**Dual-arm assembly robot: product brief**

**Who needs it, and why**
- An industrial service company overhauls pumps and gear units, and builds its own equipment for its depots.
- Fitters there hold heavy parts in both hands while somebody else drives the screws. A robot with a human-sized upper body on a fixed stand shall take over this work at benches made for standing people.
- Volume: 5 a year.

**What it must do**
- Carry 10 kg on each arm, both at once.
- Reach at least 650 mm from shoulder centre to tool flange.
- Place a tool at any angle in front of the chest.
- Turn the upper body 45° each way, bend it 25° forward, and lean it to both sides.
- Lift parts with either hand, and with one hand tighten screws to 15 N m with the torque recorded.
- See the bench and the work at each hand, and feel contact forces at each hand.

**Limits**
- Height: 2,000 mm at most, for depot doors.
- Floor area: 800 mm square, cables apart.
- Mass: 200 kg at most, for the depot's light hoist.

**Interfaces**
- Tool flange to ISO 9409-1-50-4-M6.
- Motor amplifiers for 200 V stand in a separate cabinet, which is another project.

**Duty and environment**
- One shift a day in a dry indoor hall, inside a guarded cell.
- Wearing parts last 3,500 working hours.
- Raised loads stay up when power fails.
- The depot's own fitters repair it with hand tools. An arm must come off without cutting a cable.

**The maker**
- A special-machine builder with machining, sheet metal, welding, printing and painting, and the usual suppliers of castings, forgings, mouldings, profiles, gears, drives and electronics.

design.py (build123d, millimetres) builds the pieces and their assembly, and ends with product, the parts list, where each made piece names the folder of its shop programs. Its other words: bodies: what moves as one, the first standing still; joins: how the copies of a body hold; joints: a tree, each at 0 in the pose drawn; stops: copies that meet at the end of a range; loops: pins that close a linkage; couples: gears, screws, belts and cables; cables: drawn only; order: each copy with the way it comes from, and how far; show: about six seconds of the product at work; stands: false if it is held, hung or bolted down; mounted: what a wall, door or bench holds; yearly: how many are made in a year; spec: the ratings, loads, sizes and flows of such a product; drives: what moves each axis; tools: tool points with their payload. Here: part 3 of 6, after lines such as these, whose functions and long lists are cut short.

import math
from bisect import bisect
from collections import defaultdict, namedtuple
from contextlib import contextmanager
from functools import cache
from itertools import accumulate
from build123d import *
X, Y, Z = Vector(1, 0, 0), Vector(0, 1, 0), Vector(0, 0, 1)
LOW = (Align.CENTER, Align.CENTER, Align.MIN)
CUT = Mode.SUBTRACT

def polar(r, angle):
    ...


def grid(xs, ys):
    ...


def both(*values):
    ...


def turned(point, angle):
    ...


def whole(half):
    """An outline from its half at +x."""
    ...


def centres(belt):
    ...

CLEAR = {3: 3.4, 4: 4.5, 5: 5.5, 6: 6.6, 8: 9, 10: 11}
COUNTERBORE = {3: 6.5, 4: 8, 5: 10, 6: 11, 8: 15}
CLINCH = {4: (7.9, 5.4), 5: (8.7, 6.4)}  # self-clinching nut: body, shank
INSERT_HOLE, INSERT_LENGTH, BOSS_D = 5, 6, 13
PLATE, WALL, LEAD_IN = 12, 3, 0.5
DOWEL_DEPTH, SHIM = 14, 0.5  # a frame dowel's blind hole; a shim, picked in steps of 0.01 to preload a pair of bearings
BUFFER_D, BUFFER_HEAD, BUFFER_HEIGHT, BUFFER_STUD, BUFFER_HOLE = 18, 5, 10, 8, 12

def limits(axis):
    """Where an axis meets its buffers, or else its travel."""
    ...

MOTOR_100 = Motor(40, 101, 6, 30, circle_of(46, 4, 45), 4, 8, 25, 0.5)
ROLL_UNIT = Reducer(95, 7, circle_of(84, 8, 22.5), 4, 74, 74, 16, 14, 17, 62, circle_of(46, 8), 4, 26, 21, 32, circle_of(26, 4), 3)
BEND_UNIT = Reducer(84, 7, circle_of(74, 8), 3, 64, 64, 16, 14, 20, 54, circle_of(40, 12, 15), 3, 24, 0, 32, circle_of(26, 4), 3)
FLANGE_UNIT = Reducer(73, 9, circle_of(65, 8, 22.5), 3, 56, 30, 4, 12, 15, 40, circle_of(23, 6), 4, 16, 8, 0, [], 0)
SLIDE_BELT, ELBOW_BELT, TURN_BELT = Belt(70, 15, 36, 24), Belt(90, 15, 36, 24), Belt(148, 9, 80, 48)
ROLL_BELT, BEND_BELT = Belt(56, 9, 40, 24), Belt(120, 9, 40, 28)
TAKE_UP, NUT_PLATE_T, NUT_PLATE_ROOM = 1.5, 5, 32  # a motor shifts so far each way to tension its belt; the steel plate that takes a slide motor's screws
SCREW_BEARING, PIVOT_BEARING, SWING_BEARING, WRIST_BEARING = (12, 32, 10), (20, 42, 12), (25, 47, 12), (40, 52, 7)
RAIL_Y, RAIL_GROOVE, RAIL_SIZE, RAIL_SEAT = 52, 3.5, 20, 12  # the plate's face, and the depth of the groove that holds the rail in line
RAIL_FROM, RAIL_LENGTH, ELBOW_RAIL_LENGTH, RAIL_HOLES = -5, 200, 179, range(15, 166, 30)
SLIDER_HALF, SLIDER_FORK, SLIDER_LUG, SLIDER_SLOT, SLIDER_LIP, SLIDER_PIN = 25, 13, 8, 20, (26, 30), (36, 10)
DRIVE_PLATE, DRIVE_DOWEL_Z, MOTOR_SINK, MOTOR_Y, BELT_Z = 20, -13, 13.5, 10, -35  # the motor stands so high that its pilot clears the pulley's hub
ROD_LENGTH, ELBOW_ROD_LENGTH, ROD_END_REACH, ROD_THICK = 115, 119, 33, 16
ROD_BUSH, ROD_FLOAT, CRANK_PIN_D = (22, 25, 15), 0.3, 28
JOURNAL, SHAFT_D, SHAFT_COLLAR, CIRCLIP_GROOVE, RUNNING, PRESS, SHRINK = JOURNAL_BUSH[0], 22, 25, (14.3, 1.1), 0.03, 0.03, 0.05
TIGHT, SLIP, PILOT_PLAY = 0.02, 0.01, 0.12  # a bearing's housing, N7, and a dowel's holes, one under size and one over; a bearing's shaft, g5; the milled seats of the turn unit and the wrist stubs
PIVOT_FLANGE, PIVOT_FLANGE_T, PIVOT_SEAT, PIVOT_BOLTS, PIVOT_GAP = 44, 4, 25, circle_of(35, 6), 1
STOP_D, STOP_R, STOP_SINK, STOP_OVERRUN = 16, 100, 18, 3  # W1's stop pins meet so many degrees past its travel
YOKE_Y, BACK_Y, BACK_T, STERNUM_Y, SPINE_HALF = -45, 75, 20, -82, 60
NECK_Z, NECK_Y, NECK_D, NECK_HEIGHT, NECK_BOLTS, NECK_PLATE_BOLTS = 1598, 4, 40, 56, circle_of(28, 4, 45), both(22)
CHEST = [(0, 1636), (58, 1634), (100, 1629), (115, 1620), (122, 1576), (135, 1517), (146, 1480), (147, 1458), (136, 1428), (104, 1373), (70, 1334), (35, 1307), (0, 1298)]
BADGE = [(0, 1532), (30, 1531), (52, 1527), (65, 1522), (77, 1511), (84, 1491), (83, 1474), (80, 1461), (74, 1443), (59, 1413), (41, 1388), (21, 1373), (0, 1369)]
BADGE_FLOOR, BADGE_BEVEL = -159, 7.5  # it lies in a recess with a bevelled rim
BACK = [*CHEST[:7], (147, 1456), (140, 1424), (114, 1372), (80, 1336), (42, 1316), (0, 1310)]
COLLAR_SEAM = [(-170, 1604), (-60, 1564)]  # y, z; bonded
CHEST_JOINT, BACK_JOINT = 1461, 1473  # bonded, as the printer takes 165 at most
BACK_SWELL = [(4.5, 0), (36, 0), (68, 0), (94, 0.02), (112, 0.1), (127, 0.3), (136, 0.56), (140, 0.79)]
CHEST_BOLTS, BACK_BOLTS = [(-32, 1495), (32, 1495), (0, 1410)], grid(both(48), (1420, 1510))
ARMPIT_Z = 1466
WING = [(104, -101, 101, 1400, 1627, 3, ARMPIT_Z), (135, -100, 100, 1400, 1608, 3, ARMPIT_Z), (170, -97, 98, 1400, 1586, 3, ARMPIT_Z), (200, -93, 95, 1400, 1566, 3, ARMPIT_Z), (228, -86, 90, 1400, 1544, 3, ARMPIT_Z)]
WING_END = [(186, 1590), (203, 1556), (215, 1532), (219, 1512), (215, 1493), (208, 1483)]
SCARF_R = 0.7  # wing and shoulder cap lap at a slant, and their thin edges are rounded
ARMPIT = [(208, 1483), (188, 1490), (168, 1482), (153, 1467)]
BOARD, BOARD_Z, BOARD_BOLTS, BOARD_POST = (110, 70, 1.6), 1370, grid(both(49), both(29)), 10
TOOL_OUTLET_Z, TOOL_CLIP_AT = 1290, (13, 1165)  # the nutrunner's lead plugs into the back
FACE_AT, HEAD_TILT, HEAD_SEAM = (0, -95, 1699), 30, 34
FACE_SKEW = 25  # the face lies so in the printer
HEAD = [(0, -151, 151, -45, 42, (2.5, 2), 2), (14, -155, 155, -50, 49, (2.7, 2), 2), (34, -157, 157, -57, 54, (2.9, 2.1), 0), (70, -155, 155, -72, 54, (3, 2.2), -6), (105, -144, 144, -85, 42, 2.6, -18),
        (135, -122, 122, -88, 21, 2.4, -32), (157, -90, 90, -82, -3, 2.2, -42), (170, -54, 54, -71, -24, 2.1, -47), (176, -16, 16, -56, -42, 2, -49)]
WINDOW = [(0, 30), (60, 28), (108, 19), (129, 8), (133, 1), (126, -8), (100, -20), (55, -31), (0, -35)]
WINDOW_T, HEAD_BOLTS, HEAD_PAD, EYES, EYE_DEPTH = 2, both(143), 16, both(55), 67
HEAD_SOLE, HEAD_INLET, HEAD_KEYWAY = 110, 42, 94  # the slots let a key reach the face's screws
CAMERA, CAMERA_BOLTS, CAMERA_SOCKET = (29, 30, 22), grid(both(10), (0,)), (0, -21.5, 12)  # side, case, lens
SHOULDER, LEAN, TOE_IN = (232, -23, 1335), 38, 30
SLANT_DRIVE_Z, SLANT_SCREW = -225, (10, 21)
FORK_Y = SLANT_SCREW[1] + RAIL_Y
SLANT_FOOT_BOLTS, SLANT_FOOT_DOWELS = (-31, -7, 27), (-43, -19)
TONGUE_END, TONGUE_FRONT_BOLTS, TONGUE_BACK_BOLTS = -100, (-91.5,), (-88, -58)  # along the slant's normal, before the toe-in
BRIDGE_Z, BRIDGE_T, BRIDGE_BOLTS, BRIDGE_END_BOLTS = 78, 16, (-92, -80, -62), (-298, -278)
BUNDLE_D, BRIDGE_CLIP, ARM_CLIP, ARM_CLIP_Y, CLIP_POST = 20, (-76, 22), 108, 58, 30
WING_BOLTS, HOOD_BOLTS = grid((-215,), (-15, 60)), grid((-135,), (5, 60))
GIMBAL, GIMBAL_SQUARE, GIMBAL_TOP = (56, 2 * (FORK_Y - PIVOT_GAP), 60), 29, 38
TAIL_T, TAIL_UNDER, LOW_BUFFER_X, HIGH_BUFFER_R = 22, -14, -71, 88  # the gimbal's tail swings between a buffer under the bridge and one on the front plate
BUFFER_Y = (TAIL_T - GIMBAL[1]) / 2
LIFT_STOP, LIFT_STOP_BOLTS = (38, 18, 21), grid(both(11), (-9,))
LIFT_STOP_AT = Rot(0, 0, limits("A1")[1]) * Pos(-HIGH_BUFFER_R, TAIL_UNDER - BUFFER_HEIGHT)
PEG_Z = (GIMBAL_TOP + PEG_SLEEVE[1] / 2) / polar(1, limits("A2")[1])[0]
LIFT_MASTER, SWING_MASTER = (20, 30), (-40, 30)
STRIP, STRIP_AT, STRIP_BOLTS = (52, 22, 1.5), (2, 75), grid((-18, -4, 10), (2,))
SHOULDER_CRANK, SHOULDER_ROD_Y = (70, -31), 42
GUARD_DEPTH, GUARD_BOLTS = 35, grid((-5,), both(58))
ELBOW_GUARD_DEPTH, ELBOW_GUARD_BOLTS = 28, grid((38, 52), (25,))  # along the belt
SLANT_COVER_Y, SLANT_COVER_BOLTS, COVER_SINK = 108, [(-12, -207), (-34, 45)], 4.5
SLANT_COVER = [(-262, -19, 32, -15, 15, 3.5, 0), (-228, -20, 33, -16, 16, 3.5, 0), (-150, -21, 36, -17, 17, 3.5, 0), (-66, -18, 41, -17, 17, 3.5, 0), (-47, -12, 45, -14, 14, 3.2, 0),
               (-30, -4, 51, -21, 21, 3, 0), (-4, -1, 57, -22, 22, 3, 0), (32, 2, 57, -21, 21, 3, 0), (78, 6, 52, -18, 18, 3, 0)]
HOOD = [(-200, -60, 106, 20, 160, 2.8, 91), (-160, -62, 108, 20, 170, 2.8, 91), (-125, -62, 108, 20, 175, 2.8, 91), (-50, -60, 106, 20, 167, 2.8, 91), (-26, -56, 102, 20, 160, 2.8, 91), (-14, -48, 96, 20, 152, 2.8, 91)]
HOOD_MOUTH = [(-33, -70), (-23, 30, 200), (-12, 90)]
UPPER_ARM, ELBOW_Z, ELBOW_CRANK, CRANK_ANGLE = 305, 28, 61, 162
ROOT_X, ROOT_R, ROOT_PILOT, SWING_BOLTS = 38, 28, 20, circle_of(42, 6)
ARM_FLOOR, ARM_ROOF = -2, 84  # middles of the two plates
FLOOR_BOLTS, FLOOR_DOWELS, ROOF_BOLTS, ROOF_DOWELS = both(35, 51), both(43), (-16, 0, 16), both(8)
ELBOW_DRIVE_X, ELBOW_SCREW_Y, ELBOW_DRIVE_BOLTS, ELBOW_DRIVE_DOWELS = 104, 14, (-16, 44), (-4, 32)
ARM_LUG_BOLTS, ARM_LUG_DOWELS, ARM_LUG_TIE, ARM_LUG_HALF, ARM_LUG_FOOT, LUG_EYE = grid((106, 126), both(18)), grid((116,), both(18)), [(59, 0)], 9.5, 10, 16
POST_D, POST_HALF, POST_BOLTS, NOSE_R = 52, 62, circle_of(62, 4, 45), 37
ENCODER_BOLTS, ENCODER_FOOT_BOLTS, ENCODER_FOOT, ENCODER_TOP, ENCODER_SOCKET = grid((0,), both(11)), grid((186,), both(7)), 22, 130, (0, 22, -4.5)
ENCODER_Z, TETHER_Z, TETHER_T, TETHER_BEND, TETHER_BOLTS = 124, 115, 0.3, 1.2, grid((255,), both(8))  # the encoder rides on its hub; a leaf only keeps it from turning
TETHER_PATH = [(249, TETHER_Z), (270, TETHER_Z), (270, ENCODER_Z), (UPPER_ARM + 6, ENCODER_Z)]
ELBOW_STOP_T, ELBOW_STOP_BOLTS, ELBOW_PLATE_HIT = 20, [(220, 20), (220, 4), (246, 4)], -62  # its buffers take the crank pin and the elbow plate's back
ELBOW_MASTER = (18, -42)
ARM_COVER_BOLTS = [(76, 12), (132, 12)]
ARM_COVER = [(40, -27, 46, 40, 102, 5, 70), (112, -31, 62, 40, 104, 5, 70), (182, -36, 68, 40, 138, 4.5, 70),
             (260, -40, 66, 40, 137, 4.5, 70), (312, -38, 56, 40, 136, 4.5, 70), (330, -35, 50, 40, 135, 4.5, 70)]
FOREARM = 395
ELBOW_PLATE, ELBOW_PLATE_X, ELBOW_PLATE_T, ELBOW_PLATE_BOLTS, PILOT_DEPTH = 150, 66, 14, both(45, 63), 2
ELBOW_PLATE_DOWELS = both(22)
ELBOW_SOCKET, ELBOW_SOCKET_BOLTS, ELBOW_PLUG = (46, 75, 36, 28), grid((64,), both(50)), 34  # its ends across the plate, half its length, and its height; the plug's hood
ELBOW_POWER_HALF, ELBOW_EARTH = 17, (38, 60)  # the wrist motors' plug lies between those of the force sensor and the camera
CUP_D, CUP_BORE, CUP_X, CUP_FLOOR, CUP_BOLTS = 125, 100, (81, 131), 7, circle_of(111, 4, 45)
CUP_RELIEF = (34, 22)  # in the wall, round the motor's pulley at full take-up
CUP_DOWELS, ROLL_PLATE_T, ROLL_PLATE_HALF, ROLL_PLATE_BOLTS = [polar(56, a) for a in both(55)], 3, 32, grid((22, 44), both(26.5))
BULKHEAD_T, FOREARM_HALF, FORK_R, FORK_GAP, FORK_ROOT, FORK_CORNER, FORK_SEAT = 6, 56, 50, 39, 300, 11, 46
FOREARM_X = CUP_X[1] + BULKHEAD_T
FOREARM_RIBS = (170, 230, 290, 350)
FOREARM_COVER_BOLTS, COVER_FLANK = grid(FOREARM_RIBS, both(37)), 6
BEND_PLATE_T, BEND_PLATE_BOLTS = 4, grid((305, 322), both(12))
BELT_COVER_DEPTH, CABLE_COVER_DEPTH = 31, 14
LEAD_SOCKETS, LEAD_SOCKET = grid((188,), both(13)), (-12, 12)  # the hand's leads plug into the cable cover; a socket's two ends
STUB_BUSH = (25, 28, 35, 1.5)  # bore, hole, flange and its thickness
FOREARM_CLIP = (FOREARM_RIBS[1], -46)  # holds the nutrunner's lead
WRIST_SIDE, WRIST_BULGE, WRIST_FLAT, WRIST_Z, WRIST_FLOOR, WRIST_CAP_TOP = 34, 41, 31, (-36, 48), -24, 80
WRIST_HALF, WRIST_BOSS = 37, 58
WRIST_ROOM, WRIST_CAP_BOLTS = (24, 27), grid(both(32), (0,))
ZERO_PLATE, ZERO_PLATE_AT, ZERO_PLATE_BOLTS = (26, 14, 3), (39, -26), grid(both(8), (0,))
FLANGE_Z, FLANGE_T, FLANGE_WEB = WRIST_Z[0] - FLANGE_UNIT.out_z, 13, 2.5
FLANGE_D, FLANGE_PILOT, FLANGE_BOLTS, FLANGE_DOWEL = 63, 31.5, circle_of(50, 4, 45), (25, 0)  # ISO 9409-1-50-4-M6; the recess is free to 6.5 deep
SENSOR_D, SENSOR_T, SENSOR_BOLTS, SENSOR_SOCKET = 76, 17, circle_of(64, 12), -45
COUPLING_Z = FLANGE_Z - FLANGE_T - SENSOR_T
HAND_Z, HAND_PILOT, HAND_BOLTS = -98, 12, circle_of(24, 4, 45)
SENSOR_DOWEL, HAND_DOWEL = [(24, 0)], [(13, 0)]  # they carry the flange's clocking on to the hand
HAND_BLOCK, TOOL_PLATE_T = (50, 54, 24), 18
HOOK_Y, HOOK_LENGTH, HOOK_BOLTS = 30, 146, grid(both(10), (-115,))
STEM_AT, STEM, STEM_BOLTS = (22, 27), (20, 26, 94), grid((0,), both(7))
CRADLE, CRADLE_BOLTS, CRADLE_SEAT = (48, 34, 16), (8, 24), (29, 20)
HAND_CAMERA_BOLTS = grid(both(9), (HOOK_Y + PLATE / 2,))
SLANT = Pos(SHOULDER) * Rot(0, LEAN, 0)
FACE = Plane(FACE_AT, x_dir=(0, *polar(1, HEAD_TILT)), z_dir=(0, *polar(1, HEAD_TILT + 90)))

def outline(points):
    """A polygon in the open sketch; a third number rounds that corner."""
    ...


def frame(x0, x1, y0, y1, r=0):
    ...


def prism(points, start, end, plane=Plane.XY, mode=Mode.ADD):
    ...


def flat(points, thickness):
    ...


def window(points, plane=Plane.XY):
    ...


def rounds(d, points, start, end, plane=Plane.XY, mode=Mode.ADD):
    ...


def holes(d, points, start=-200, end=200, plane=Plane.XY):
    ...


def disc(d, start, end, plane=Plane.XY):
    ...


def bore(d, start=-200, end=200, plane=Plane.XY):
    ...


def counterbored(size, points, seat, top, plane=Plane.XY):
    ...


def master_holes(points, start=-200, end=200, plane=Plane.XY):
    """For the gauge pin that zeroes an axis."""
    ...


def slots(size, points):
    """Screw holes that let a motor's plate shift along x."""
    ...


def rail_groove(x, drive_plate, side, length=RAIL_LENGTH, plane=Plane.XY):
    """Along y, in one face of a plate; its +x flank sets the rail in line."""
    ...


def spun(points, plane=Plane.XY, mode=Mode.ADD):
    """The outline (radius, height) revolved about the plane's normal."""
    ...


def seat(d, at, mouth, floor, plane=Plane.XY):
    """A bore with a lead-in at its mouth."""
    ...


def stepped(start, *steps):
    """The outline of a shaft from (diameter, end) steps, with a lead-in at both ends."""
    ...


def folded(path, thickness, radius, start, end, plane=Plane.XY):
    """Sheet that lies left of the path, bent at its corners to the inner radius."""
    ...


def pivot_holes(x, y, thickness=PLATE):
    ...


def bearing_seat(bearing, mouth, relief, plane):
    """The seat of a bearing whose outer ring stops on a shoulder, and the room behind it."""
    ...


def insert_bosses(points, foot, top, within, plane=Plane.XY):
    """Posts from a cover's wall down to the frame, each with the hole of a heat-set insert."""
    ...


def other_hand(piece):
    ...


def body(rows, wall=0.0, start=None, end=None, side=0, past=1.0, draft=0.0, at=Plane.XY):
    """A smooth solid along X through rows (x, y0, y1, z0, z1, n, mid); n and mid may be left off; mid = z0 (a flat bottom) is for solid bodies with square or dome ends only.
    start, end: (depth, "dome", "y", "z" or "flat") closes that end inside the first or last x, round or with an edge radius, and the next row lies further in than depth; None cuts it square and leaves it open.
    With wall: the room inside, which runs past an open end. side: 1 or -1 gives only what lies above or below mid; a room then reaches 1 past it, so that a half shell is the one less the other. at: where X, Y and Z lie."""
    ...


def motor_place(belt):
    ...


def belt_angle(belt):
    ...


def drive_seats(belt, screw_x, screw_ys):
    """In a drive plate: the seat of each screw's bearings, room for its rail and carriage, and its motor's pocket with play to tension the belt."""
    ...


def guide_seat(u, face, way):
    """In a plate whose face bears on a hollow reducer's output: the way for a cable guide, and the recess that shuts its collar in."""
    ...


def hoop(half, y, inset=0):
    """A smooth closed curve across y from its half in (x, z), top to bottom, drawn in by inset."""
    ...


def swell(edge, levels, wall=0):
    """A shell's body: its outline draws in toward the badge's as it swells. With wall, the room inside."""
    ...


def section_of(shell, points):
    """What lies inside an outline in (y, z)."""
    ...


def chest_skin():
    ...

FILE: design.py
def make_upper_chest_shell():
    return section_of(chest_skin(), [*COLLAR_SEAM, *((y, CHEST_JOINT) for y, _ in COLLAR_SEAM[::-1])])


def make_lower_chest_shell():
    return section_of(chest_skin(), frame(-200, 0, 1200, CHEST_JOINT))


def make_badge():
    floor, crown = BADGE_FLOOR, 700
    with BuildPart() as badge:
        extrude(Face(hoop(BADGE, floor)), 12, dir=-Y)
        with Locations((0, floor - 10 + crown, BADGE[7][1])):
            Sphere(crown, mode=Mode.INTERSECT)
        fillet(badge.faces().filter_by(GeomType.SPHERE).edges(), 3)
    return badge.part


@cache
def back_skin():
    crown, rim = BACK_SWELL[-1][0], BACK_Y + BACK_T + 2
    with BuildPart() as shell:
        add(swell(BACK, BACK_SWELL))
        add(swell(BACK, BACK_SWELL, WALL), mode=CUT)
        window([(rim + 0.5, 1200), (rim + 0.5, ARMPIT_Z + 8), (80, ARMPIT_Z + 16), (80, 1560, 20), (-20, 1594), (-20, 1200)], Plane.YZ)
        rounds(BOSS_D + 2, BACK_BOLTS, -rim, 2 - crown, Plane.XZ)
        counterbored(4, BACK_BOLTS, -rim - 4, -crown - 1, Plane.XZ)
        holes(NECK_D + 4, [(0, NECK_Y)], NECK_Z, NECK_Z + 60)
        for z in range(1410, 1470, 12):  # vents
            prism(frame(-30, 30, z - 2.5, z + 2.5, 2), -crown - 1, 10 - crown, Plane.XZ, CUT)
    return shell.part


def make_upper_back_shell():
    return section_of(back_skin(), frame(0, 200, BACK_JOINT, 1700))


def make_lower_back_shell():
    return section_of(back_skin(), frame(0, 200, 1200, BACK_JOINT))


def make_back_panel():
    with BuildPart() as panel:
        prism(whole([(66, 1246, 10), (226, 1440, 12), (210, ARMPIT_Z - 3, 8), (110, ARMPIT_Z - 3, 10), (70, 1530, 10)]), 0, 2)
        window(whole([(57, BOARD_Z - 37, 3), (57, BOARD_Z + 37, 3), (36, BOARD_Z + 37, 3), (36, 1500, 12)]))
        window(frame(-18, 18, TOOL_OUTLET_Z - 18, TOOL_OUTLET_Z + 18, 3))
        holes(CLEAR[4], BACK_BOLTS)
    return panel.part


@cache
def make_wing():
    """The left one: a saddle from the chest shell out to the shoulder cap."""
    with BuildPart() as wing:
        add(body(WING, side=1))
        add(body(WING, WALL, side=1), mode=CUT)
        with BuildSketch(Plane.XZ):
            with BuildLine():
                Spline(WING_END)
                Spline(ARMPIT)
                Polyline(ARMPIT[-1], (90, ARMPIT[-1][1]), (90, 1650), (WING_END[0][0], 1650), WING_END[0])
            make_face()
        extrude(amount=150, both=True, mode=Mode.INTERSECT)
        round_scarf(wing, WING_END[2], outer=False)
        extrude(Face(hoop(CHEST, -150, -0.8)), 300, dir=Y, mode=CUT)
        posts(WING_BOLTS, body(WING, WALL / 2), Plane(SLANT))
    return wing.part


def round_scarf(shell, at, outer):
    """Rounds the edge where the cut through (x, z) leaves a shell's outer or inner skin."""
    skin = shell.faces().sort_by(SortBy.AREA)[-1 if outer else -2]
    across = Edge.make_line(*((at[0], y, at[1]) for y in both(150)))
    fillet(sorted(skin.edges(), key=across.distance_to)[:2], SCARF_R)


def posts(points, within, plane=Plane.XY):
    """A shoulder cover's posts, which stand on the bridge."""
    insert_bosses(points, BRIDGE_Z + BRIDGE_T / 2, 200, within, plane)


def make_wing_right():
    return other_hand(make_wing())


@cache
def make_shoulder_cap():
    """In the left slant's frame, before the toe-in; open at its end for the raised arm."""
    edge = [(SLANT.inverse() * Pos(x + 1.5, 0, z)).position for x, z in WING_END]
    edge = [(p.X, p.Z) for p in edge]
    with BuildPart() as cap:
        add(body(HOOD, side=1))
        add(body(HOOD, WALL, side=1), mode=CUT)
        with BuildSketch(Plane.XZ):
            with BuildLine():
                Spline(edge)
                Polyline(edge[-1], (-85, 88), (-220, 88), (-220, edge[0][1]), edge[0])
            make_face()
        extrude(amount=150, both=True, mode=CUT)
        round_scarf(cap, edge[2], outer=True)
        window([*HOOD_MOUTH, (0, HOOD_MOUTH[0][1])])
        posts(HOOD_BOLTS, body(HOOD, WALL / 2))
    return cap.part


def make_shoulder_cap_right():
    return other_hand(make_shoulder_cap())


def head_shell(face, depth, sole=None):
    """The part of the head that lies so deep behind the plane of its face; within the sole it is solid."""
    backward = Plane(face.origin, x_dir=face.z_dir, z_dir=face.y_dir)
    add(body(HEAD, start=(6, "flat"), at=backward))
    room = body(HEAD[:-1], WALL + 1, start=(6, "flat"), past=0, at=backward)
    add(room - sole if sole else room, mode=CUT)
    prism(frame(-200, 200, -200, 200), *depth, face, Mode.INTERSECT)


FACE_ON = Plane(FACE_AT, x_dir=-X, z_dir=FACE.x_dir)
HEAD_FLOOR = NECK_Z + PLATE + NECK_HEIGHT


def window_pane(inset):
    return Rot(-90, 0, 0) * Face(hoop(WINDOW, 0, inset))


def make_face_shell():
    face = Plane.XY.rotated((0, FACE_SKEW, 0))
    with BuildPart() as shell:
        head_shell(face, (-1, HEAD_SEAM - 0.2))
        insert_bosses(grid(HEAD_BOLTS, (0,)), HEAD_SEAM, WALL, None, face)
        extrude(face.location * window_pane(-0.3), WINDOW_T, dir=face.z_dir, both=True, mode=CUT)
        prism(frame(-90, 90, -18, 17, 12), 0, 6, face, CUT)
    return shell.part


@cache
def make_head_shell():
    x = HEAD_BOLTS[0]
    with BuildPart() as shell:
        head_shell(FACE_ON, (HEAD_SEAM, 200), Solid.make_cylinder(HEAD_SOLE / 2, HEAD_PAD + 10, Plane((0, NECK_Y, HEAD_FLOOR - 10))))
        prism(frame(x - 12.5, x + 8, -7, 7), HEAD_SEAM, HEAD_SEAM + 6, FACE_ON)
        prism(frame(-16, 16, -5.5, 5.5, 5), -10, 10, Plane(FACE_ON.location * Pos(x, 0, HEAD_KEYWAY) * Rot(0, -60, 0) * Rot(-20, 0, 0)), CUT)
        counterbored(4, [(x, 0)], HEAD_SEAM + 6, 200, FACE_ON)
        rounds(NECK_D + 8, [(0, NECK_Y)], HEAD_FLOOR, HEAD_FLOOR + HEAD_PAD)
        for d, points in ((16, [(0, 0)]), (CLEAR[5], NECK_BOLTS)):
            holes(d, [(x, NECK_Y + y) for x, y in points], HEAD_FLOOR, HEAD_FLOOR + 30)
        holes(20, [(0, HEAD_INLET)], HEAD_FLOOR, HEAD_FLOOR + 50)
        window(frame(-200, 0, -200, 200))  # two bonded halves
    return shell.part


def make_head_shell_right():
    return other_hand(make_head_shell())


def make_window():
    with BuildPart() as pane:
        extrude(window_pane(0), WINDOW_T, dir=Z)
    return pane.part


EYE_AT = FACE_ON.from_local_coords((0, 0, EYE_DEPTH))
EYE_BROW, EYE_CHIN = EYE_AT + FACE.z_dir * 16, EYE_AT - FACE.z_dir * 20
EYE_PATH = [(EYE_BROW.Y, EYE_BROW.Z), (EYE_CHIN.Y, EYE_CHIN.Z), (EYE_CHIN.Y, HEAD_FLOOR + HEAD_PAD), (NECK_Y + 18, HEAD_FLOOR + HEAD_PAD)]
BRACKET_T = 2.5


def make_head_camera_bracket():
    with BuildPart() as bracket:
        folded(EYE_PATH, BRACKET_T, BRACKET_T, -22, 22, Plane.YZ)
        prism(frame(-72, 72, -12, 16, 3), EYE_DEPTH, EYE_DEPTH + BRACKET_T, FACE_ON)
        holes(CLEAR[3], [(x + a, b) for x in EYES for a, b in CAMERA_BOLTS], plane=FACE_ON)
        holes(CLINCH[5][1], [(x, NECK_Y + y) for x, y in NECK_BOLTS], HEAD_FLOOR, HEAD_FLOOR + 30)
    return bracket.part


def make_sensor_board():
    with BuildPart() as board:
        Box(*BOARD, align=LOW)
        holes(3.2, BOARD_BOLTS)
    return board.part


# ---------------------------------------------------------------- shoulder

FRONT_EDGE, BACK_EDGE = STERNUM_Y - SHOULDER[1], BACK_Y - SHOULDER[1]
ACROSS_CHEST = Plane.XZ.rotated((0, 0, TOE_IN))


def toed(*points):
    return [turned(p, TOE_IN) for p in points]


def shoulder_plate(upper, inside):
    toe = SLANT_FOOT_BOLTS[-1] + 6
    flat([(-100, 88, 4), (-100, 60, 10), (-50, -20, 20), (-50, SLANT_DRIVE_Z), (toe, SLANT_DRIVE_Z), (toe, SLANT_DRIVE_Z + 24, 4), *upper], PLATE)
    pivot_holes(0, 0)
    rail_groove(SLANT_SCREW[0], SLANT_DRIVE_Z, inside)
    holes(5, [(SLANT_SCREW[0], SLANT_DRIVE_Z + z) for z in RAIL_HOLES])
    holes(CLEAR[6], grid(BRIDGE_BOLTS, (BRIDGE_Z,)))
    holes(6, grid(SLANT_FOOT_BOLTS, (0,)), -SLANT_DRIVE_Z, -SLANT_DRIVE_Z - 18, Plane.XZ)
    holes(6 + TIGHT, grid(SLANT_FOOT_DOWELS, (0,)), -SLANT_DRIVE_Z, -SLANT_DRIVE_Z - DOWEL_DEPTH, Plane.XZ)


@cache
def make_shoulder_front_plate():
    with BuildPart() as plate:
        shoulder_plate([(23, SLANT_DRIVE_Z + 36, 10), (23, -42, 8), (30, -34, 2), (30, 88, 3)], -1)
        window(frame(-36, -10, -170, -112, 10))
        holes(CLEAR[8], [tuple((LIFT_STOP_AT * Pos(at)).position)[:2] for at in LIFT_STOP_BOLTS])
        holes(3, [(STRIP_AT[0] + x, STRIP_AT[1] + z) for x, z in STRIP_BOLTS])
        master_holes([LIFT_MASTER])
        counterbored(4, SLANT_COVER_BOLTS, COVER_SINK - PLATE / 2, -PLATE)  # the carriage passes over the lower screw
    return plate.part


def make_shoulder_front_plate_right():
    return other_hand(make_shoulder_front_plate())


def make_shoulder_strip():
    with BuildPart() as strip:
        flat(frame(*both(STRIP[0] / 2, STRIP[1] / 2), 1), STRIP[2])
        holes(CLEAR[3], STRIP_BOLTS)
    return strip.part


@cache
def make_shoulder_rear_plate():
    with BuildPart() as plate:
        shoulder_plate([(30, SLANT_DRIVE_Z + 36, 10), (30, 30, 28), (-35, 30, 10), (-54, 62, 10), (-54, 88, 4)], 1)
        window(frame(-34, -6, -202, -50, 10))
    return plate.part


def make_shoulder_rear_plate_right():
    return other_hand(make_shoulder_rear_plate())


@cache
def make_shoulder_drive_plate():
    side = FORK_Y + PLATE + 2
    with BuildPart() as plate:
        prism([*toed((TONGUE_END, BACK_EDGE), (TONGUE_END, FRONT_EDGE), (-72, FRONT_EDGE, 8)), (36, -side, 6), (36, side, 6), (-52, side), *toed((-22, BACK_EDGE))], -DRIVE_PLATE, 0)
        drive_seats(SLIDE_BELT, SLANT_SCREW[0], both(SLANT_SCREW[1]))
        counterbored(6, grid(SLANT_FOOT_BOLTS, both(FORK_Y + PLATE / 2)), -PLATE, -DRIVE_PLATE)
        holes(6 - TIGHT, grid(SLANT_FOOT_DOWELS, both(FORK_Y + PLATE / 2)))
        holes(6 + TIGHT, [(sum(TONGUE_BACK_BOLTS) / 2, -DRIVE_PLATE / 2)], -BACK_EDGE, DOWEL_DEPTH - BACK_EDGE, ACROSS_CHEST)
        holes(4, GUARD_BOLTS)
        window(toed(*frame(-130, -73, 35, 78, 12)))  # way for the trunk cables
        for bolts, y, depth in ((TONGUE_FRONT_BOLTS, FRONT_EDGE, -18), (TONGUE_BACK_BOLTS, BACK_EDGE, 18)):
            holes(6, grid(bolts, (-DRIVE_PLATE / 2,)), -y, depth - y, ACROSS_CHEST)
    return plate.part


def make_shoulder_drive_plate_right():
    return other_hand(make_shoulder_drive_plate())

def make_bridge():
    with BuildPart() as bridge:
        flat([(-56, -FORK_Y), (-56, FORK_Y), (-100, FORK_Y), *toed((-120, BACK_EDGE - 12, 20), (-255, BACK_EDGE - 12, 10), (-268, BACK_EDGE), (-306, BACK_EDGE), (-306, FRONT_EDGE), (-268, FRONT_EDGE), (-235, -30, 20)), (-112, -FORK_Y, 20)], BRIDGE_T)
        window(toed(*frame(-292, -232, -18, 66, 12)))
        window(toed(*frame(-200, -150, 4, 66, 12)))
        holes(CLEAR[4], toed(*WING_BOLTS, *HOOD_BOLTS))
        holes(4, [BRIDGE_CLIP])
        holes(6, [(LOW_BUFFER_X, BUFFER_Y)])
        holes(6 + TIGHT, [(sum(BRIDGE_END_BOLTS) / 2, 0)], -BACK_EDGE, DOWEL_DEPTH - BACK_EDGE, ACROSS_CHEST)
        for side in (-1, 1):
            holes(6, grid(BRIDGE_BOLTS, (0,)), side * FORK_Y, side * (FORK_Y - 18), Plane.XZ)
        for y, depth in ((FRONT_EDGE, -18), (BACK_EDGE, 18)):
            holes(6, grid(BRIDGE_END_BOLTS, (0,)), -y, depth - y, ACROSS_CHEST)
    return bridge.part


@cache
def make_gimbal_block():
    """Its tail stops A1 and its flat top A2; underneath, its ends are round and turn clear of the carriages."""
    x, y, z = (v / 2 for v in GIMBAL)
    lowest = limits("A1")[0]
    tip = turned((LOW_BUFFER_X - BUFFER_D / 2 - 2, BRIDGE_Z - BRIDGE_T / 2 - BUFFER_HEIGHT), -lowest)
    crown = tip[0] - (GIMBAL_TOP - tip[1]) / math.tan(math.radians(lowest))
    with BuildPart() as block:
        prism(frame(-x, x, -z, GIMBAL_TOP), -GIMBAL_SQUARE, GIMBAL_SQUARE, Plane.XZ)
        prism(frame(-x, x, 0, GIMBAL_TOP), -y, y, Plane.XZ)
        disc(2 * x, -y, y, Plane.XZ)
        prism([(0, 0), (0, GIMBAL_TOP), (crown, GIMBAL_TOP), tip, (tip[0], TAIL_UNDER), (BUFFER_D - HIGH_BUFFER_R, TAIL_UNDER), (-45, 12, 11), (-x, 12, 11), (-x, 0)], y - TAIL_T, y, Plane.XZ)
        for side in (-1, 1):
            bearing_seat(SWING_BEARING, side * x, 0, Plane.YZ)
            bearing_seat(PIVOT_BEARING, side * y, side * 32, Plane.XZ)
        master_holes([LIFT_MASTER], y - DOWEL_DEPTH, y, Plane.XZ)
        master_holes([SWING_MASTER], x - DOWEL_DEPTH, x, Plane.YZ)
    return block.part


def make_gimbal_block_right():
    return other_hand(make_gimbal_block())


def make_lift_stop():
    """Carries the buffer that stops the raised arm; z = 0 on the front plate's inner face."""
    length, depth, height = LIFT_STOP
    with BuildPart() as stop:
        prism(frame(-length / 2, length / 2, -depth, 0, 3), -height, 0)
        holes(8, LIFT_STOP_BOLTS)
        holes(6, [(0, -FORK_Y - BUFFER_Y)], 0, BUFFER_HOLE, Plane.XZ)
    return stop.part


def make_swing_shaft():
    half = GIMBAL[0] / 2
    with BuildPart() as shaft:
        spun(stepped(1 - half, (SWING_BEARING[0] - SLIP, half), (31, half + 2), (2 * ROOT_R, ROOT_X), (ROOT_PILOT - RUNNING, ROOT_X + 4)))
        holes(6, SWING_BOLTS)
        bore(10, -half, 22 - half)
    return shaft.part


def make_swing_spacer():
    """Faced to the length that preloads the pair, it stands between the inner rings; the gimbal's bore keeps it in line until the shaft comes."""
    half = GIMBAL[0] / 2 - SWING_BEARING[2]
    with BuildPart() as spacer:
        spun(stepped(-half, (31, 2 - half), (SWING_BEARING[1] - 6.4, half - 2), (31, half)))
        for mouth in both(half):
            seat(SWING_BEARING[0] + 0.1, (0, 0), mouth, 0)
    return spacer.part


def make_belt_guard():
    def round_pulleys(grow):
        return [(32 + grow, -43 - grow, 8 + grow), (32 + grow, 43 + grow, 8 + grow), (-63.5 - grow, 46 + grow, 14 + grow), (-63.5 - grow, -46 - grow, 14 + grow)]

    with BuildPart() as guard:
        prism(round_pulleys(2), -GUARD_DEPTH, 0)
        chamfer(guard.edges().group_by(Axis.Z)[0], 1.5)
        prism(frame(-13, 3, -65, 65, 5), -4, 0)
        prism(round_pulleys(0), 2 - GUARD_DEPTH, 0, mode=CUT)
        prism(frame(-100, SLANT_SCREW[0] + motor_place(SLIDE_BELT)[0] + NUT_PLATE_ROOM, -70, 70), -NUT_PLATE_T - 1.5, 0, mode=CUT)
        holes(CLEAR[4], GUARD_BOLTS)
    return guard.part


@cache
def make_slant_cover():
    """x runs up the slant, y toward the chest."""
    ends = dict(start=(26, "dome"), end=(34, "dome"))
    with BuildPart() as cover:
        add(body(SLANT_COVER, side=1, **ends))
        add(body(SLANT_COVER, WALL, side=1, **ends), mode=CUT)
        insert_bosses([(z, -x) for x, z in SLANT_COVER_BOLTS], FORK_Y + PLATE - SLANT_COVER_Y, 8, None)
        for x, z in SLANT_COVER_BOLTS:
            add(Solid.make_cylinder(BOSS_D / 2 + 1, 30, Plane((z, -x, 4))) & body(SLANT_COVER, WALL / 2, **ends))
    return cover.part


def make_slant_cover_right():
    return other_hand(make_slant_cover())


# ---------------------------------------------------------------- upper arm


def make_root_plate():
    """x and y are the arm's y and z."""
    with BuildPart() as plate:
        prism(whole([(14, -ROOT_R, 14), (32, ARM_FLOOR - 7, 8), (58, ARM_FLOOR - 7, 3), (58, 10, 6), (25, ARM_ROOF + PLATE / 2, 3)]), 0, PLATE)
        window(frame(-22, 22, 33, 48, 7))
        holes(STOP_D - TIGHT, [(0, PEG_Z)])
        master_holes(whole([SWING_MASTER]))
        seat(ROOT_PILOT, (0, 0), 0, PLATE)
        counterbored(6, SWING_BOLTS, 5, PLATE)
        holes(CLEAR[6], grid(FLOOR_BOLTS, (ARM_FLOOR,)) + grid(ROOF_BOLTS, (ARM_ROOF,)))
        holes(4 - TIGHT, grid(FLOOR_DOWELS, (ARM_FLOOR,)) + grid(ROOF_DOWELS, (ARM_ROOF,)))
    return plate.part


def arm_plate(front, back, bolts, dowels):
    root, tip = ROOT_X + PLATE, UPPER_ARM + NOSE_R
    flat([*front, (180, -13, 20), (232, -13, 20), (UPPER_ARM - 24, -NOSE_R, 20), (tip, -NOSE_R, NOSE_R - 1), (tip, NOSE_R, NOSE_R - 1), (UPPER_ARM - 16, NOSE_R, 20), (260, 27, 20), (200, 34, 20), *back], PLATE)
    for side in (-1, 1):
        seat(POST_D, (UPPER_ARM, 0), side * PLATE / 2, 0)
    holes(CLEAR[6], grid((ELBOW_DRIVE_X - DRIVE_PLATE / 2,), ELBOW_DRIVE_BOLTS))
    holes(6, grid(bolts, (0,)), root, root + 18, Plane.YZ)
    holes(4 + TIGHT, grid(dowels, (0,)), root, root + 10, Plane.YZ)


def make_arm_floor():
    root = ROOT_X + PLATE
    with BuildPart() as plate:
        arm_plate([(root, -58), (80, -58, 20)], [(130, 58, 20), (root, 58)], FLOOR_BOLTS, FLOOR_DOWELS)
        holes(CLEAR[6], ARM_LUG_TIE)
        holes(6 + TIGHT, ARM_LUG_DOWELS)
        holes(6, ARM_LUG_BOLTS + ELBOW_STOP_BOLTS)
        master_holes([turned(ELBOW_MASTER, -90)], plane=Plane((UPPER_ARM, 0, 0)))
        holes(5, [(UPPER_ARM + x, y) for x, y in POST_BOLTS])
    return plate.part


@cache
def make_arm_roof():
    root = ROOT_X + PLATE
    with BuildPart() as plate:
        arm_plate([(root, -25), (130, -25, 20)], [(112, 58, 10), (82, 58, 10), (root, 25)], ROOF_BOLTS, ROOF_DOWELS)
        rail_groove(-ELBOW_SCREW_Y, ELBOW_DRIVE_X, -1, RAIL_LENGTH, Plane.XY.rotated((0, 0, -90)))
        holes(5, [(ELBOW_DRIVE_X + z, ELBOW_SCREW_Y) for z in RAIL_HOLES])
        holes(6 - TIGHT, grid((ELBOW_DRIVE_X + DRIVE_DOWEL_Z,), ELBOW_DRIVE_DOWELS))
        holes(4, ARM_COVER_BOLTS)
        holes(5, ENCODER_FOOT_BOLTS)
    return plate.part


def make_arm_roof_right():
    return other_hand(make_arm_roof())


@cache
def make_elbow_drive_plate():
    """In its slide's frame."""
    floor = RAIL_Y - (ARM_ROOF - ARM_FLOOR - PLATE)
    with BuildPart() as plate:
        prism([(-39, floor), (46, floor, 8), (54, floor - 4), (125, floor - 4, 8), (125, ARM_CLIP_Y, 4), (100, ARM_CLIP_Y, 4), (88, 46, 9), (56, 46, 9), (46, RAIL_Y), (-39, RAIL_Y)], -DRIVE_PLATE, 0)
        drive_seats(ELBOW_BELT, 0, [0])
        holes(4, [turned(p, belt_angle(ELBOW_BELT)) for p in ELBOW_GUARD_BOLTS])
        holes(4, [(ARM_CLIP, -DRIVE_PLATE / 2)], -ARM_CLIP_Y, 12 - ARM_CLIP_Y, Plane.XZ)
        holes(6 + TIGHT, [(v - ELBOW_SCREW_Y, DRIVE_DOWEL_Z) for v in ELBOW_DRIVE_DOWELS], -RAIL_Y, DOWEL_DEPTH - RAIL_Y, Plane.XZ)
        for y, depth in ((floor, -18), (RAIL_Y, 18)):
            holes(6, [(v - ELBOW_SCREW_Y, -DRIVE_PLATE / 2) for v in ELBOW_DRIVE_BOLTS], -y, depth - y, Plane.XZ)
    return plate.part


def make_elbow_drive_plate_right():
    return other_hand(make_elbow_drive_plate())


@cache
def make_elbow_guard():
    """x runs along the belt; it is open toward the screw, so that it slides off."""
    start, end = 24, centres(ELBOW_BELT) + 16
    with BuildPart() as guard:
        prism([(start, -20.5), (end + 2, -20.5, 16), (end + 2, 20.5, 16), (start, 20.5)], -ELBOW_GUARD_DEPTH, 0)
        prism(frame(32, 58, 10, 30, 4), -4, 0)
        prism([(0, -18.5), (end, -18.5, 14), (end, 18.5, 14), (0, 18.5)], 2 - ELBOW_GUARD_DEPTH, 0, mode=CUT)
        prism([turned(p, -belt_angle(ELBOW_BELT)) for p in frame(motor_place(ELBOW_BELT)[0] - NUT_PLATE_ROOM, 150, -70, 70)], -NUT_PLATE_T - 1.5, 0, mode=CUT)
        holes(CLEAR[4], ELBOW_GUARD_BOLTS)
    return guard.part


def make_elbow_guard_right():
    return other_hand(make_elbow_guard())


def make_arm_lug():
    top, (x, z), heel = ARM_FLOOR - PLATE / 2, SHOULDER_CRANK, 132
    with BuildPart() as lug:
        prism([(x - LUG_EYE, top), (x - LUG_EYE, z - LUG_EYE, LUG_EYE - 0.5), (x + 8, z - LUG_EYE, 20), (heel, top - ARM_LUG_FOOT - 4), (heel, top)], -ARM_LUG_HALF, ARM_LUG_HALF, Plane.XZ)
        prism(frame(100, heel, top - ARM_LUG_FOOT, top), -26, 26, Plane.XZ)
        for side in (-1, 1):
            seat(SHAFT_D, (x, z), side * ARM_LUG_HALF, 0, Plane.XZ)
        holes(CLEAR[6], ARM_LUG_BOLTS)
        holes(6 - TIGHT, ARM_LUG_DOWELS)
        holes(6, ARM_LUG_TIE, top - 11, top)
    return lug.part


def make_elbow_post():
    under, roof = ARM_FLOOR - PLATE / 2 - ELBOW_Z, POST_D - RUNNING
    with BuildPart() as post:
        spun(stepped(-POST_HALF, (POST_D, under - 6), (2 * NOSE_R - 2, under), (roof, POST_HALF)))
        for side in (-1, 1):
            bearing_seat(PIVOT_BEARING, side * POST_HALF, 0, Plane.XY)
        holes(CLEAR[5], POST_BOLTS)
    return post.part


def elbow_buffers():
    """Where they stand on the stop block: one faces the crank pin of the opened elbow, one the plate of the bent elbow."""
    (opened, bent), axis = limits("A3"), Pos(UPPER_ARM, 0)
    return [Plane(axis * Rot(0, 0, CRANK_ANGLE - opened) * Plane((ELBOW_CRANK, CRANK_PIN_D / 2 + BUFFER_HEIGHT, 0), X, -Y).location),
            Plane(axis * Rot(0, 0, -bent) * Plane((ELBOW_PLATE_X - BUFFER_HEIGHT, ELBOW_PLATE_HIT, 0), Y, X).location)]


def make_elbow_stop():
    a, b, c, d = (tuple(face.from_local_coords((u, 0)))[:2] for face in elbow_buffers() for u in both(13))
    with BuildPart() as stop:
        flat([a, b, (c[0], 28, 6), c, d, (a[0], -4, 6)], ELBOW_STOP_T)
        holes(CLEAR[6], ELBOW_STOP_BOLTS)
        for face in elbow_buffers():
            bore(6, -BUFFER_HOLE, 0, face)
    return stop.part


def make_encoder_bracket():
    foot = ARM_ROOF + PLATE / 2
    with BuildPart() as bracket:
        prism([(176, foot), (197, foot), (197, foot + 19, 7), (262, foot + 19), (262, TETHER_Z), (240, TETHER_Z, 7), (240, ENCODER_TOP, 3), (176, ENCODER_TOP, 3)], -17, 17, Plane.XZ)
        counterbored(5, ENCODER_FOOT_BOLTS, foot + ENCODER_FOOT, ENCODER_TOP)
        holes(3, TETHER_BOLTS)
    return bracket.part


def make_encoder_tether():
    """Stiff against turning; its two folds give to the hub's runout and end float."""
    with BuildPart() as leaf:
        folded(TETHER_PATH, TETHER_T, TETHER_BEND, -15, 15, Plane.XZ)
        holes(CLEAR[3], TETHER_BOLTS + [(UPPER_ARM + x, y) for x, y in ENCODER_BOLTS])
    return leaf.part


@cache
def make_arm_cover():
    foot = ARM_ROOF + PLATE / 2
    with BuildPart() as cover:
        add(body(ARM_COVER, side=1, end=(8, "flat")))
        add(body(ARM_COVER, WALL, side=1, end=(8, "flat")), mode=CUT)
        window([(0, 0), (0, foot + 1), (225, foot + 1, 20), (280, 72, 20), (400, 72), (400, 0)], Plane.XZ)
        prism([(140, 0), (140, foot), (190, foot + 22, 20), (400, foot + 22), (400, 0)], -86, 100, Plane.XZ, CUT)  # the elbow swings here
        for x, y in ARM_COVER_BOLTS:
            add(Solid.make_cylinder(BOSS_D / 2 + 1, 40, Plane((x, y, foot))) & body(ARM_COVER, WALL / 2))
        counterbored(4, ARM_COVER_BOLTS, foot + 4, foot + 50)
    return cover.part


def make_arm_cover_right():
    return other_hand(make_arm_cover())


# ---------------------------------------------------------------- forearm and wrist

CRANK_AT = polar(ELBOW_CRANK, CRANK_ANGLE)
CHEEK_Z = POST_HALF + PIVOT_GAP
ELBOW_ROD_Z = ARM_ROOF - PLATE / 2 - RAIL_Y + SLIDER_PIN[1] - ELBOW_Z


def make_elbow_cheek():
    half, (x, y) = ELBOW_PLATE / 2, CRANK_AT
    with BuildPart() as cheek:
        flat([(ELBOW_PLATE_X, -half), (ELBOW_PLATE_X, half), (42, half, 10), (x - 16, y + 12, 12), (x - 16, y - 12, 12), (-16, -30, 20), (42, -half, 10)], PLATE)
        window([(30, -34, 7), (54, -34, 7), (54, 34, 7), (30, 34, 7)])
        pivot_holes(0, 0)
        master_holes([ELBOW_MASTER])
        holes(4, [ELBOW_EARTH])
        for side in (-1, 1):
            seat(JOURNAL, CRANK_AT, side * PLATE / 2, 0)
        holes(6, grid(ELBOW_PLATE_BOLTS, (0,)), ELBOW_PLATE_X, ELBOW_PLATE_X - 18, Plane.YZ)
        holes(6 + TIGHT, grid(ELBOW_PLATE_DOWELS, (0,)), ELBOW_PLATE_X, ELBOW_PLATE_X - DOWEL_DEPTH, Plane.YZ)
    return cheek.part


def make_crank_pin():
    end, root = CHEEK_Z + PLATE - 1, ((ROD_BUSH[0] - RUNNING) / 2, ELBOW_ROD_Z - ROD_THICK / 2 - ROD_FLOAT)
    steps = stepped(-end, (JOURNAL + PRESS, -CHEEK_Z), (CRANK_PIN_D, root[1]), (2 * root[0], CHEEK_Z - 0.5), (JOURNAL - RUNNING, end))
    with BuildPart() as pin:
        spun([(*p, 0.8) if p == root else p for p in steps])
    return pin.part


def make_crank_sleeve():
    with BuildPart() as sleeve:
        spun(stepped(ELBOW_ROD_Z + ROD_THICK / 2 + ROD_FLOAT, (CRANK_PIN_D, CHEEK_Z)))
        bore(ROD_BUSH[0])
    return sleeve.part


def make_elbow_plate():
    half = ELBOW_PLATE / 2
    with BuildPart() as plate:
        prism(frame(-half, half, -half - 2, half + 2, 3), 0, ELBOW_PLATE_T)
        seat(ROLL_UNIT.out_d, (0, 0), ELBOW_PLATE_T, ELBOW_PLATE_T - PILOT_DEPTH)
        guide_seat(ROLL_UNIT, ELBOW_PLATE_T - PILOT_DEPTH, -1)
        holes(CLEAR[4], ROLL_UNIT.out_bolts)
        holes(COUNTERBORE[6], CUP_BOLTS)  # the cup's screws come out here, to change the roll belt
        counterbored(6, grid(ELBOW_PLATE_BOLTS, both(CHEEK_Z + PLATE / 2)), 8, ELBOW_PLATE_T)
        holes(6 - TIGHT, grid(ELBOW_PLATE_DOWELS, both(CHEEK_Z + PLATE / 2)))
        holes(5, ELBOW_SOCKET_BOLTS)
    return plate.part


def make_roll_cup():
    depth = CUP_X[1] - CUP_X[0]
    with BuildPart() as cup:
        spun(stepped(0, (CUP_D, depth)))
        seat(CUP_BORE, (0, 0), depth, CUP_FLOOR)
        seat(ROLL_UNIT.body, (0, 0), CUP_FLOOR, 0)
        holes(CUP_RELIEF[0], [(centres(ROLL_BELT) + TAKE_UP, 0)], depth - CUP_RELIEF[1], depth)
        holes(4, ROLL_UNIT.bolts)
        counterbored(6, CUP_BOLTS, 6.5, 0)
        holes(4 + TIGHT, CUP_DOWELS, depth - 9, depth)
    return cup.part


def make_bulkhead():
    """The roll belt goes on through its window, and is tensioned before the forearm covers it."""
    with BuildPart() as plate:
        flat(frame(-CUP_D / 2, CUP_D / 2, -CUP_D / 2, CUP_D / 2, 22), BULKHEAD_T)
        window(frame(-40, 57, -21, 21, 4.5))
        holes(4, ROLL_PLATE_BOLTS)
        holes(CLEAR[6], CUP_BOLTS)
        holes(4 - TIGHT, CUP_DOWELS)
    return plate.part


def make_roll_motor_plate():
    at = centres(ROLL_BELT)
    with BuildPart() as plate:
        prism(frame(13, 57, -ROLL_PLATE_HALF, ROLL_PLATE_HALF, 3), 0, ROLL_PLATE_T)
        holes(MOTOR_100.pilot + 0.5, [(at, 0)])
        holes(CLEAR[4], [(at + x, y) for x, y in MOTOR_100.bolts])
        slots(4, ROLL_PLATE_BOLTS)
    return plate.part


def make_forearm():
    tip, bay, inner = FOREARM + FORK_R, ROLL_PLATE_HALF + 1, FORK_R - 8
    with BuildPart() as arm:
        prism(frame(FOREARM_X, FOREARM, -FORK_R, FORK_R), -FOREARM_HALF, FOREARM_HALF, Plane.XZ)
        rounds(2 * FORK_R, [(FOREARM, 0)], -FOREARM_HALF, FOREARM_HALF, Plane.XZ)
        window(frame(FOREARM_X - 20, FORK_ROOT - 9, -bay, bay, 11), Plane.XZ)
        for start, end in zip(FOREARM_RIBS[:2], FOREARM_RIBS[1:]):
            window(frame(start + 6, end - 6, -inner, inner, 11), Plane.XZ)
        window(frame(FORK_ROOT, tip + 20, -FORK_GAP, FORK_GAP, FORK_CORNER))
        for side in (-1, 1):
            holes(BEND_UNIT.d + 2, [(FOREARM, 0)], side * FORK_SEAT, side * FOREARM_HALF, Plane.XZ)
            seat(BEND_UNIT.body, (FOREARM, 0), side * FORK_SEAT, 0, Plane.XZ)
            holes(3, FOREARM_COVER_BOLTS, side * FOREARM_HALF, side * (FOREARM_HALF - 10), Plane.XZ)
        holes(3, [(FOREARM + x, z) for x, z in BEND_UNIT.bolts], plane=Plane.XZ)
        holes(4, BEND_PLATE_BOLTS, -FOREARM_HALF, 12 - FOREARM_HALF, Plane.XZ)
        for side in (-1, 1):
            holes(4, [FOREARM_CLIP], side * FORK_R, side * (FORK_R - 13))
        holes(6, CUP_BOLTS, FOREARM_X, FOREARM_X + 16, Plane.YZ)
        holes(4 + TIGHT, CUP_DOWELS, FOREARM_X, FOREARM_X + 9, Plane.YZ)
    return arm.part


def make_bend_motor_plate():
    at = FOREARM - centres(BEND_BELT)
    with BuildPart() as plate:
        prism(frame(239, 330, -23, 23, 4), 0, BEND_PLATE_T)
        holes(MOTOR_100.pilot + 0.5, [(at, 0)])
        holes(CLEAR[4], [(at + x, y) for x, y in MOTOR_100.bolts])
        slots(4, BEND_PLATE_BOLTS)
    return plate.part


def forearm_cover(depth, bevel, slope, wall):
    """A flat side panel with sloping flanks and a round, bevelled nose; its screws lie deep in its face."""

    def level(flank, back, front, z):
        with BuildSketch(Plane.XY.offset(z)) as sketch:
            r, heel, nose = FORK_R - flank, FOREARM_X + 0.5 + back, FOREARM + FORK_R - front
            outline([(heel, -r, 5), (nose, -r, r - 0.5), (nose, r, r - 0.5), (heel, r, 5)])
        return sketch.sketch

    shell = loft([level(0, 0, 0, 0), level(0, 0, 0, 7), level(COVER_FLANK, bevel, slope, depth)], ruled=True)
    fillet(shell.edges().group_by(Axis.Z)[-1], 3)
    loft([level(4, 9, 6, 0), level(4, 9, 6, 6), level(COVER_FLANK + 3, bevel + 2, slope + 2, depth - wall)], ruled=True, mode=CUT)
    for x, y in FOREARM_COVER_BOLTS:
        rib = [(math.copysign(r, y), z) for r, z in ((abs(y), 0), (FORK_R - 2, 0), (FORK_R - 2, 6), (FORK_R - COVER_FLANK - 1.5, depth - 1.5), (abs(y), depth - 1.5))]
        prism(rib, x - 5, x + 5, Plane.YZ)
    rounds(11, FOREARM_COVER_BOLTS, 0, depth - 1.5)
    counterbored(3, FOREARM_COVER_BOLTS, 6, depth)


def make_belt_cover():
    with BuildPart() as cover:
        forearm_cover(BELT_COVER_DEPTH, 14, 24, 2.5)
        prism(frame(FOREARM_X, FOREARM_X + 14, *both(ROLL_PLATE_HALF + 1)), 0, 2 * TAKE_UP, mode=CUT)  # the roll motor shifts into it
    return cover.part


def make_cable_cover():
    with BuildPart() as cover:
        forearm_cover(CABLE_COVER_DEPTH, 7.5, 7.5, WALL)
        for at in LEAD_SOCKETS:
            seat(12.4, at, CABLE_COVER_DEPTH, 0)
    return cover.part


def barrel(start, end, inset=0, mode=Mode.ADD):
    """The wrist's section: round in front and behind, flat between the fork's cheeks."""
    x, y, bulge = WRIST_FLAT - inset / 2, WRIST_SIDE - inset, WRIST_BULGE - inset
    with BuildSketch(Plane.XY.offset(start)) as sketch:
        with BuildLine():
            for side in (-1, 1):
                Line((-x, side * y), (x, side * y))
                ThreePointArc((side * x, -y), (side * bulge, 0), (side * x, y))
        make_face()
    extrude(sketch.sketch, end - start, dir=Z, mode=mode)


def make_wrist_body():
    with BuildPart() as wrist:
        barrel(*WRIST_Z)
        disc(WRIST_BOSS, -WRIST_HALF, WRIST_HALF, Plane.XZ)
        prism(frame(*both(*WRIST_ROOM), 8.5), WRIST_FLOOR, WRIST_Z[1], mode=CUT)
        seat(MOTOR_100.pilot, (0, 0), WRIST_Z[0], WRIST_FLOOR)
        counterbored(4, MOTOR_100.bolts, WRIST_Z[0] + 5, WRIST_Z[0])
        holes(3, FLANGE_UNIT.bolts, WRIST_Z[0], WRIST_Z[0] + 9)
        holes(4, WRIST_CAP_BOLTS, WRIST_Z[1] - 12, WRIST_Z[1])
        seat(BEND_UNIT.out_d, (0, 0), -WRIST_HALF, BEND_UNIT.out_z - BEND_UNIT.flange - FORK_SEAT, Plane.XZ)
        holes(CLEAR[3], BEND_UNIT.out_bolts, -WRIST_HALF, 0, Plane.XZ)
        seat(WRIST_BEARING[1] - TIGHT, (0, 0), WRIST_HALF, WRIST_HALF - WRIST_BEARING[2], Plane.XZ)
        bore(47, -WRIST_ROOM[1], WRIST_HALF, Plane.XZ)
        x, z = ZERO_PLATE_AT
        for side in (-1, 1):  # in front on either arm
            prism(frame(side * x, side * 50, -20, 20), WRIST_Z[0], z + ZERO_PLATE[1] / 2, mode=CUT)
            holes(3, [(y, z) for y, _ in ZERO_PLATE_BOLTS], side * (x - 8), side * x, Plane.YZ)
    return wrist.part


def make_zero_plate():
    """The gauge that sets the wrist's zero is laid on it."""
    with BuildPart() as plate:
        prism(frame(*both(ZERO_PLATE[0] / 2, ZERO_PLATE[1] / 2), 1), 0, ZERO_PLATE[2])
        holes(CLEAR[3], ZERO_PLATE_BOLTS)
    return plate.part


def make_wrist_cap():
    with BuildPart() as cap:
        barrel(WRIST_Z[1], WRIST_CAP_TOP)
        fillet(cap.edges().group_by(Axis.Z)[-1], 3)
        barrel(WRIST_Z[1], WRIST_CAP_TOP - 2.5, WALL, CUT)
        rounds(BOSS_D, WRIST_CAP_BOLTS, WRIST_Z[1], WRIST_CAP_TOP - 1)
        counterbored(4, WRIST_CAP_BOLTS, WRIST_Z[1] + 4, WRIST_CAP_TOP)
    return cap.part


def make_wrist_stub():
    shoulder = WRIST_HALF - FORK_SEAT
    with BuildPart() as stub:
        spun(stepped(shoulder - WRIST_BEARING[2], (WRIST_BEARING[0] - SLIP, shoulder), (43, FORK_GAP - FORK_SEAT), (BEND_UNIT.body - PILOT_PLAY, 0), (BEND_UNIT.d, 4)))
        seat(STUB_BUSH[1], (0, 0), 4, -20)
        holes(CLEAR[3], BEND_UNIT.bolts[::2])
    return stub.part


def make_tool_flange():
    with BuildPart() as flange:
        spun(stepped(-FLANGE_T, (FLANGE_D, 2.5)))
        seat(FLANGE_UNIT.out_d, (0, 0), 2.5, 0)
        seat(FLANGE_PILOT, (0, 0), -FLANGE_T, -FLANGE_WEB)
        bore(12)
        holes(CLEAR[4], FLANGE_UNIT.out_bolts)
        holes(6, FLANGE_BOLTS)
        holes(6 - TIGHT, [FLANGE_DOWEL])
    return flange.part


# ---------------------------------------------------------------- hands


def make_hand_coupling():
    with BuildPart() as coupling:
        spun(stepped(HAND_Z - 3, (HAND_PILOT - RUNNING, HAND_Z), (36, COUPLING_Z - 6), (SENSOR_D + 2, COUPLING_Z), (20 - RUNNING, COUPLING_Z + 2)))
        holes(CLEAR[4], SENSOR_BOLTS)
        holes(5, HAND_BOLTS, HAND_Z, HAND_Z + 14)
        holes(4 - TIGHT, SENSOR_DOWEL)
        holes(4 - TIGHT, HAND_DOWEL, HAND_Z, HAND_Z + 8)
    return coupling.part


def hand_holes(thick):
    seat(HAND_PILOT, (0, 0), HAND_Z, HAND_Z - thick)
    counterbored(5, HAND_BOLTS, HAND_Z - 11, HAND_Z - thick)
    holes(4 + TIGHT, HAND_DOWEL, HAND_Z - 7, HAND_Z)


def make_hand_block():
    x, y, z = HAND_BLOCK
    with BuildPart() as block:
        prism(frame(-x / 2, x / 2, HOOK_Y - y, HOOK_Y, 1), HAND_Z - z, HAND_Z)
        hand_holes(z)
        holes(6, HOOK_BOLTS, -HOOK_Y, 13 - HOOK_Y, Plane.XZ)
    return block.part


def make_hook_plate():
    foot = HAND_Z - HOOK_LENGTH
    with BuildPart() as plate:
        prism([(x, z, 2) for x, z in whole([(20, HAND_Z), (20, HAND_Z - 40), (12, foot)])], -HOOK_Y - PLATE, -HOOK_Y, Plane.XZ)
        counterbored(6, HOOK_BOLTS, -HOOK_Y - 7, -HOOK_Y - PLATE, Plane.XZ)
        counterbored(5, [(0, foot + z) for z in CRADLE_BOLTS], -HOOK_Y - 6, -HOOK_Y - PLATE, Plane.XZ)
        holes(4, HAND_CAMERA_BOLTS, HAND_Z - 10, HAND_Z)
    return plate.part


def make_hook_stem():
    x, y, z = STEM
    with BuildPart() as stem:
        prism(frame(-y / 2, y / 2, -z, 0), -x / 2, x / 2, Plane.YZ)
        window(frame(-6, 6, -56, -20, 5.5), Plane.YZ)
        holes(5, STEM_BOLTS, -14, 0)
        counterbored(5, [(0, h - z) for h in CRADLE_BOLTS], y / 2 - 20, -y / 2, Plane.XZ)
    return stem.part
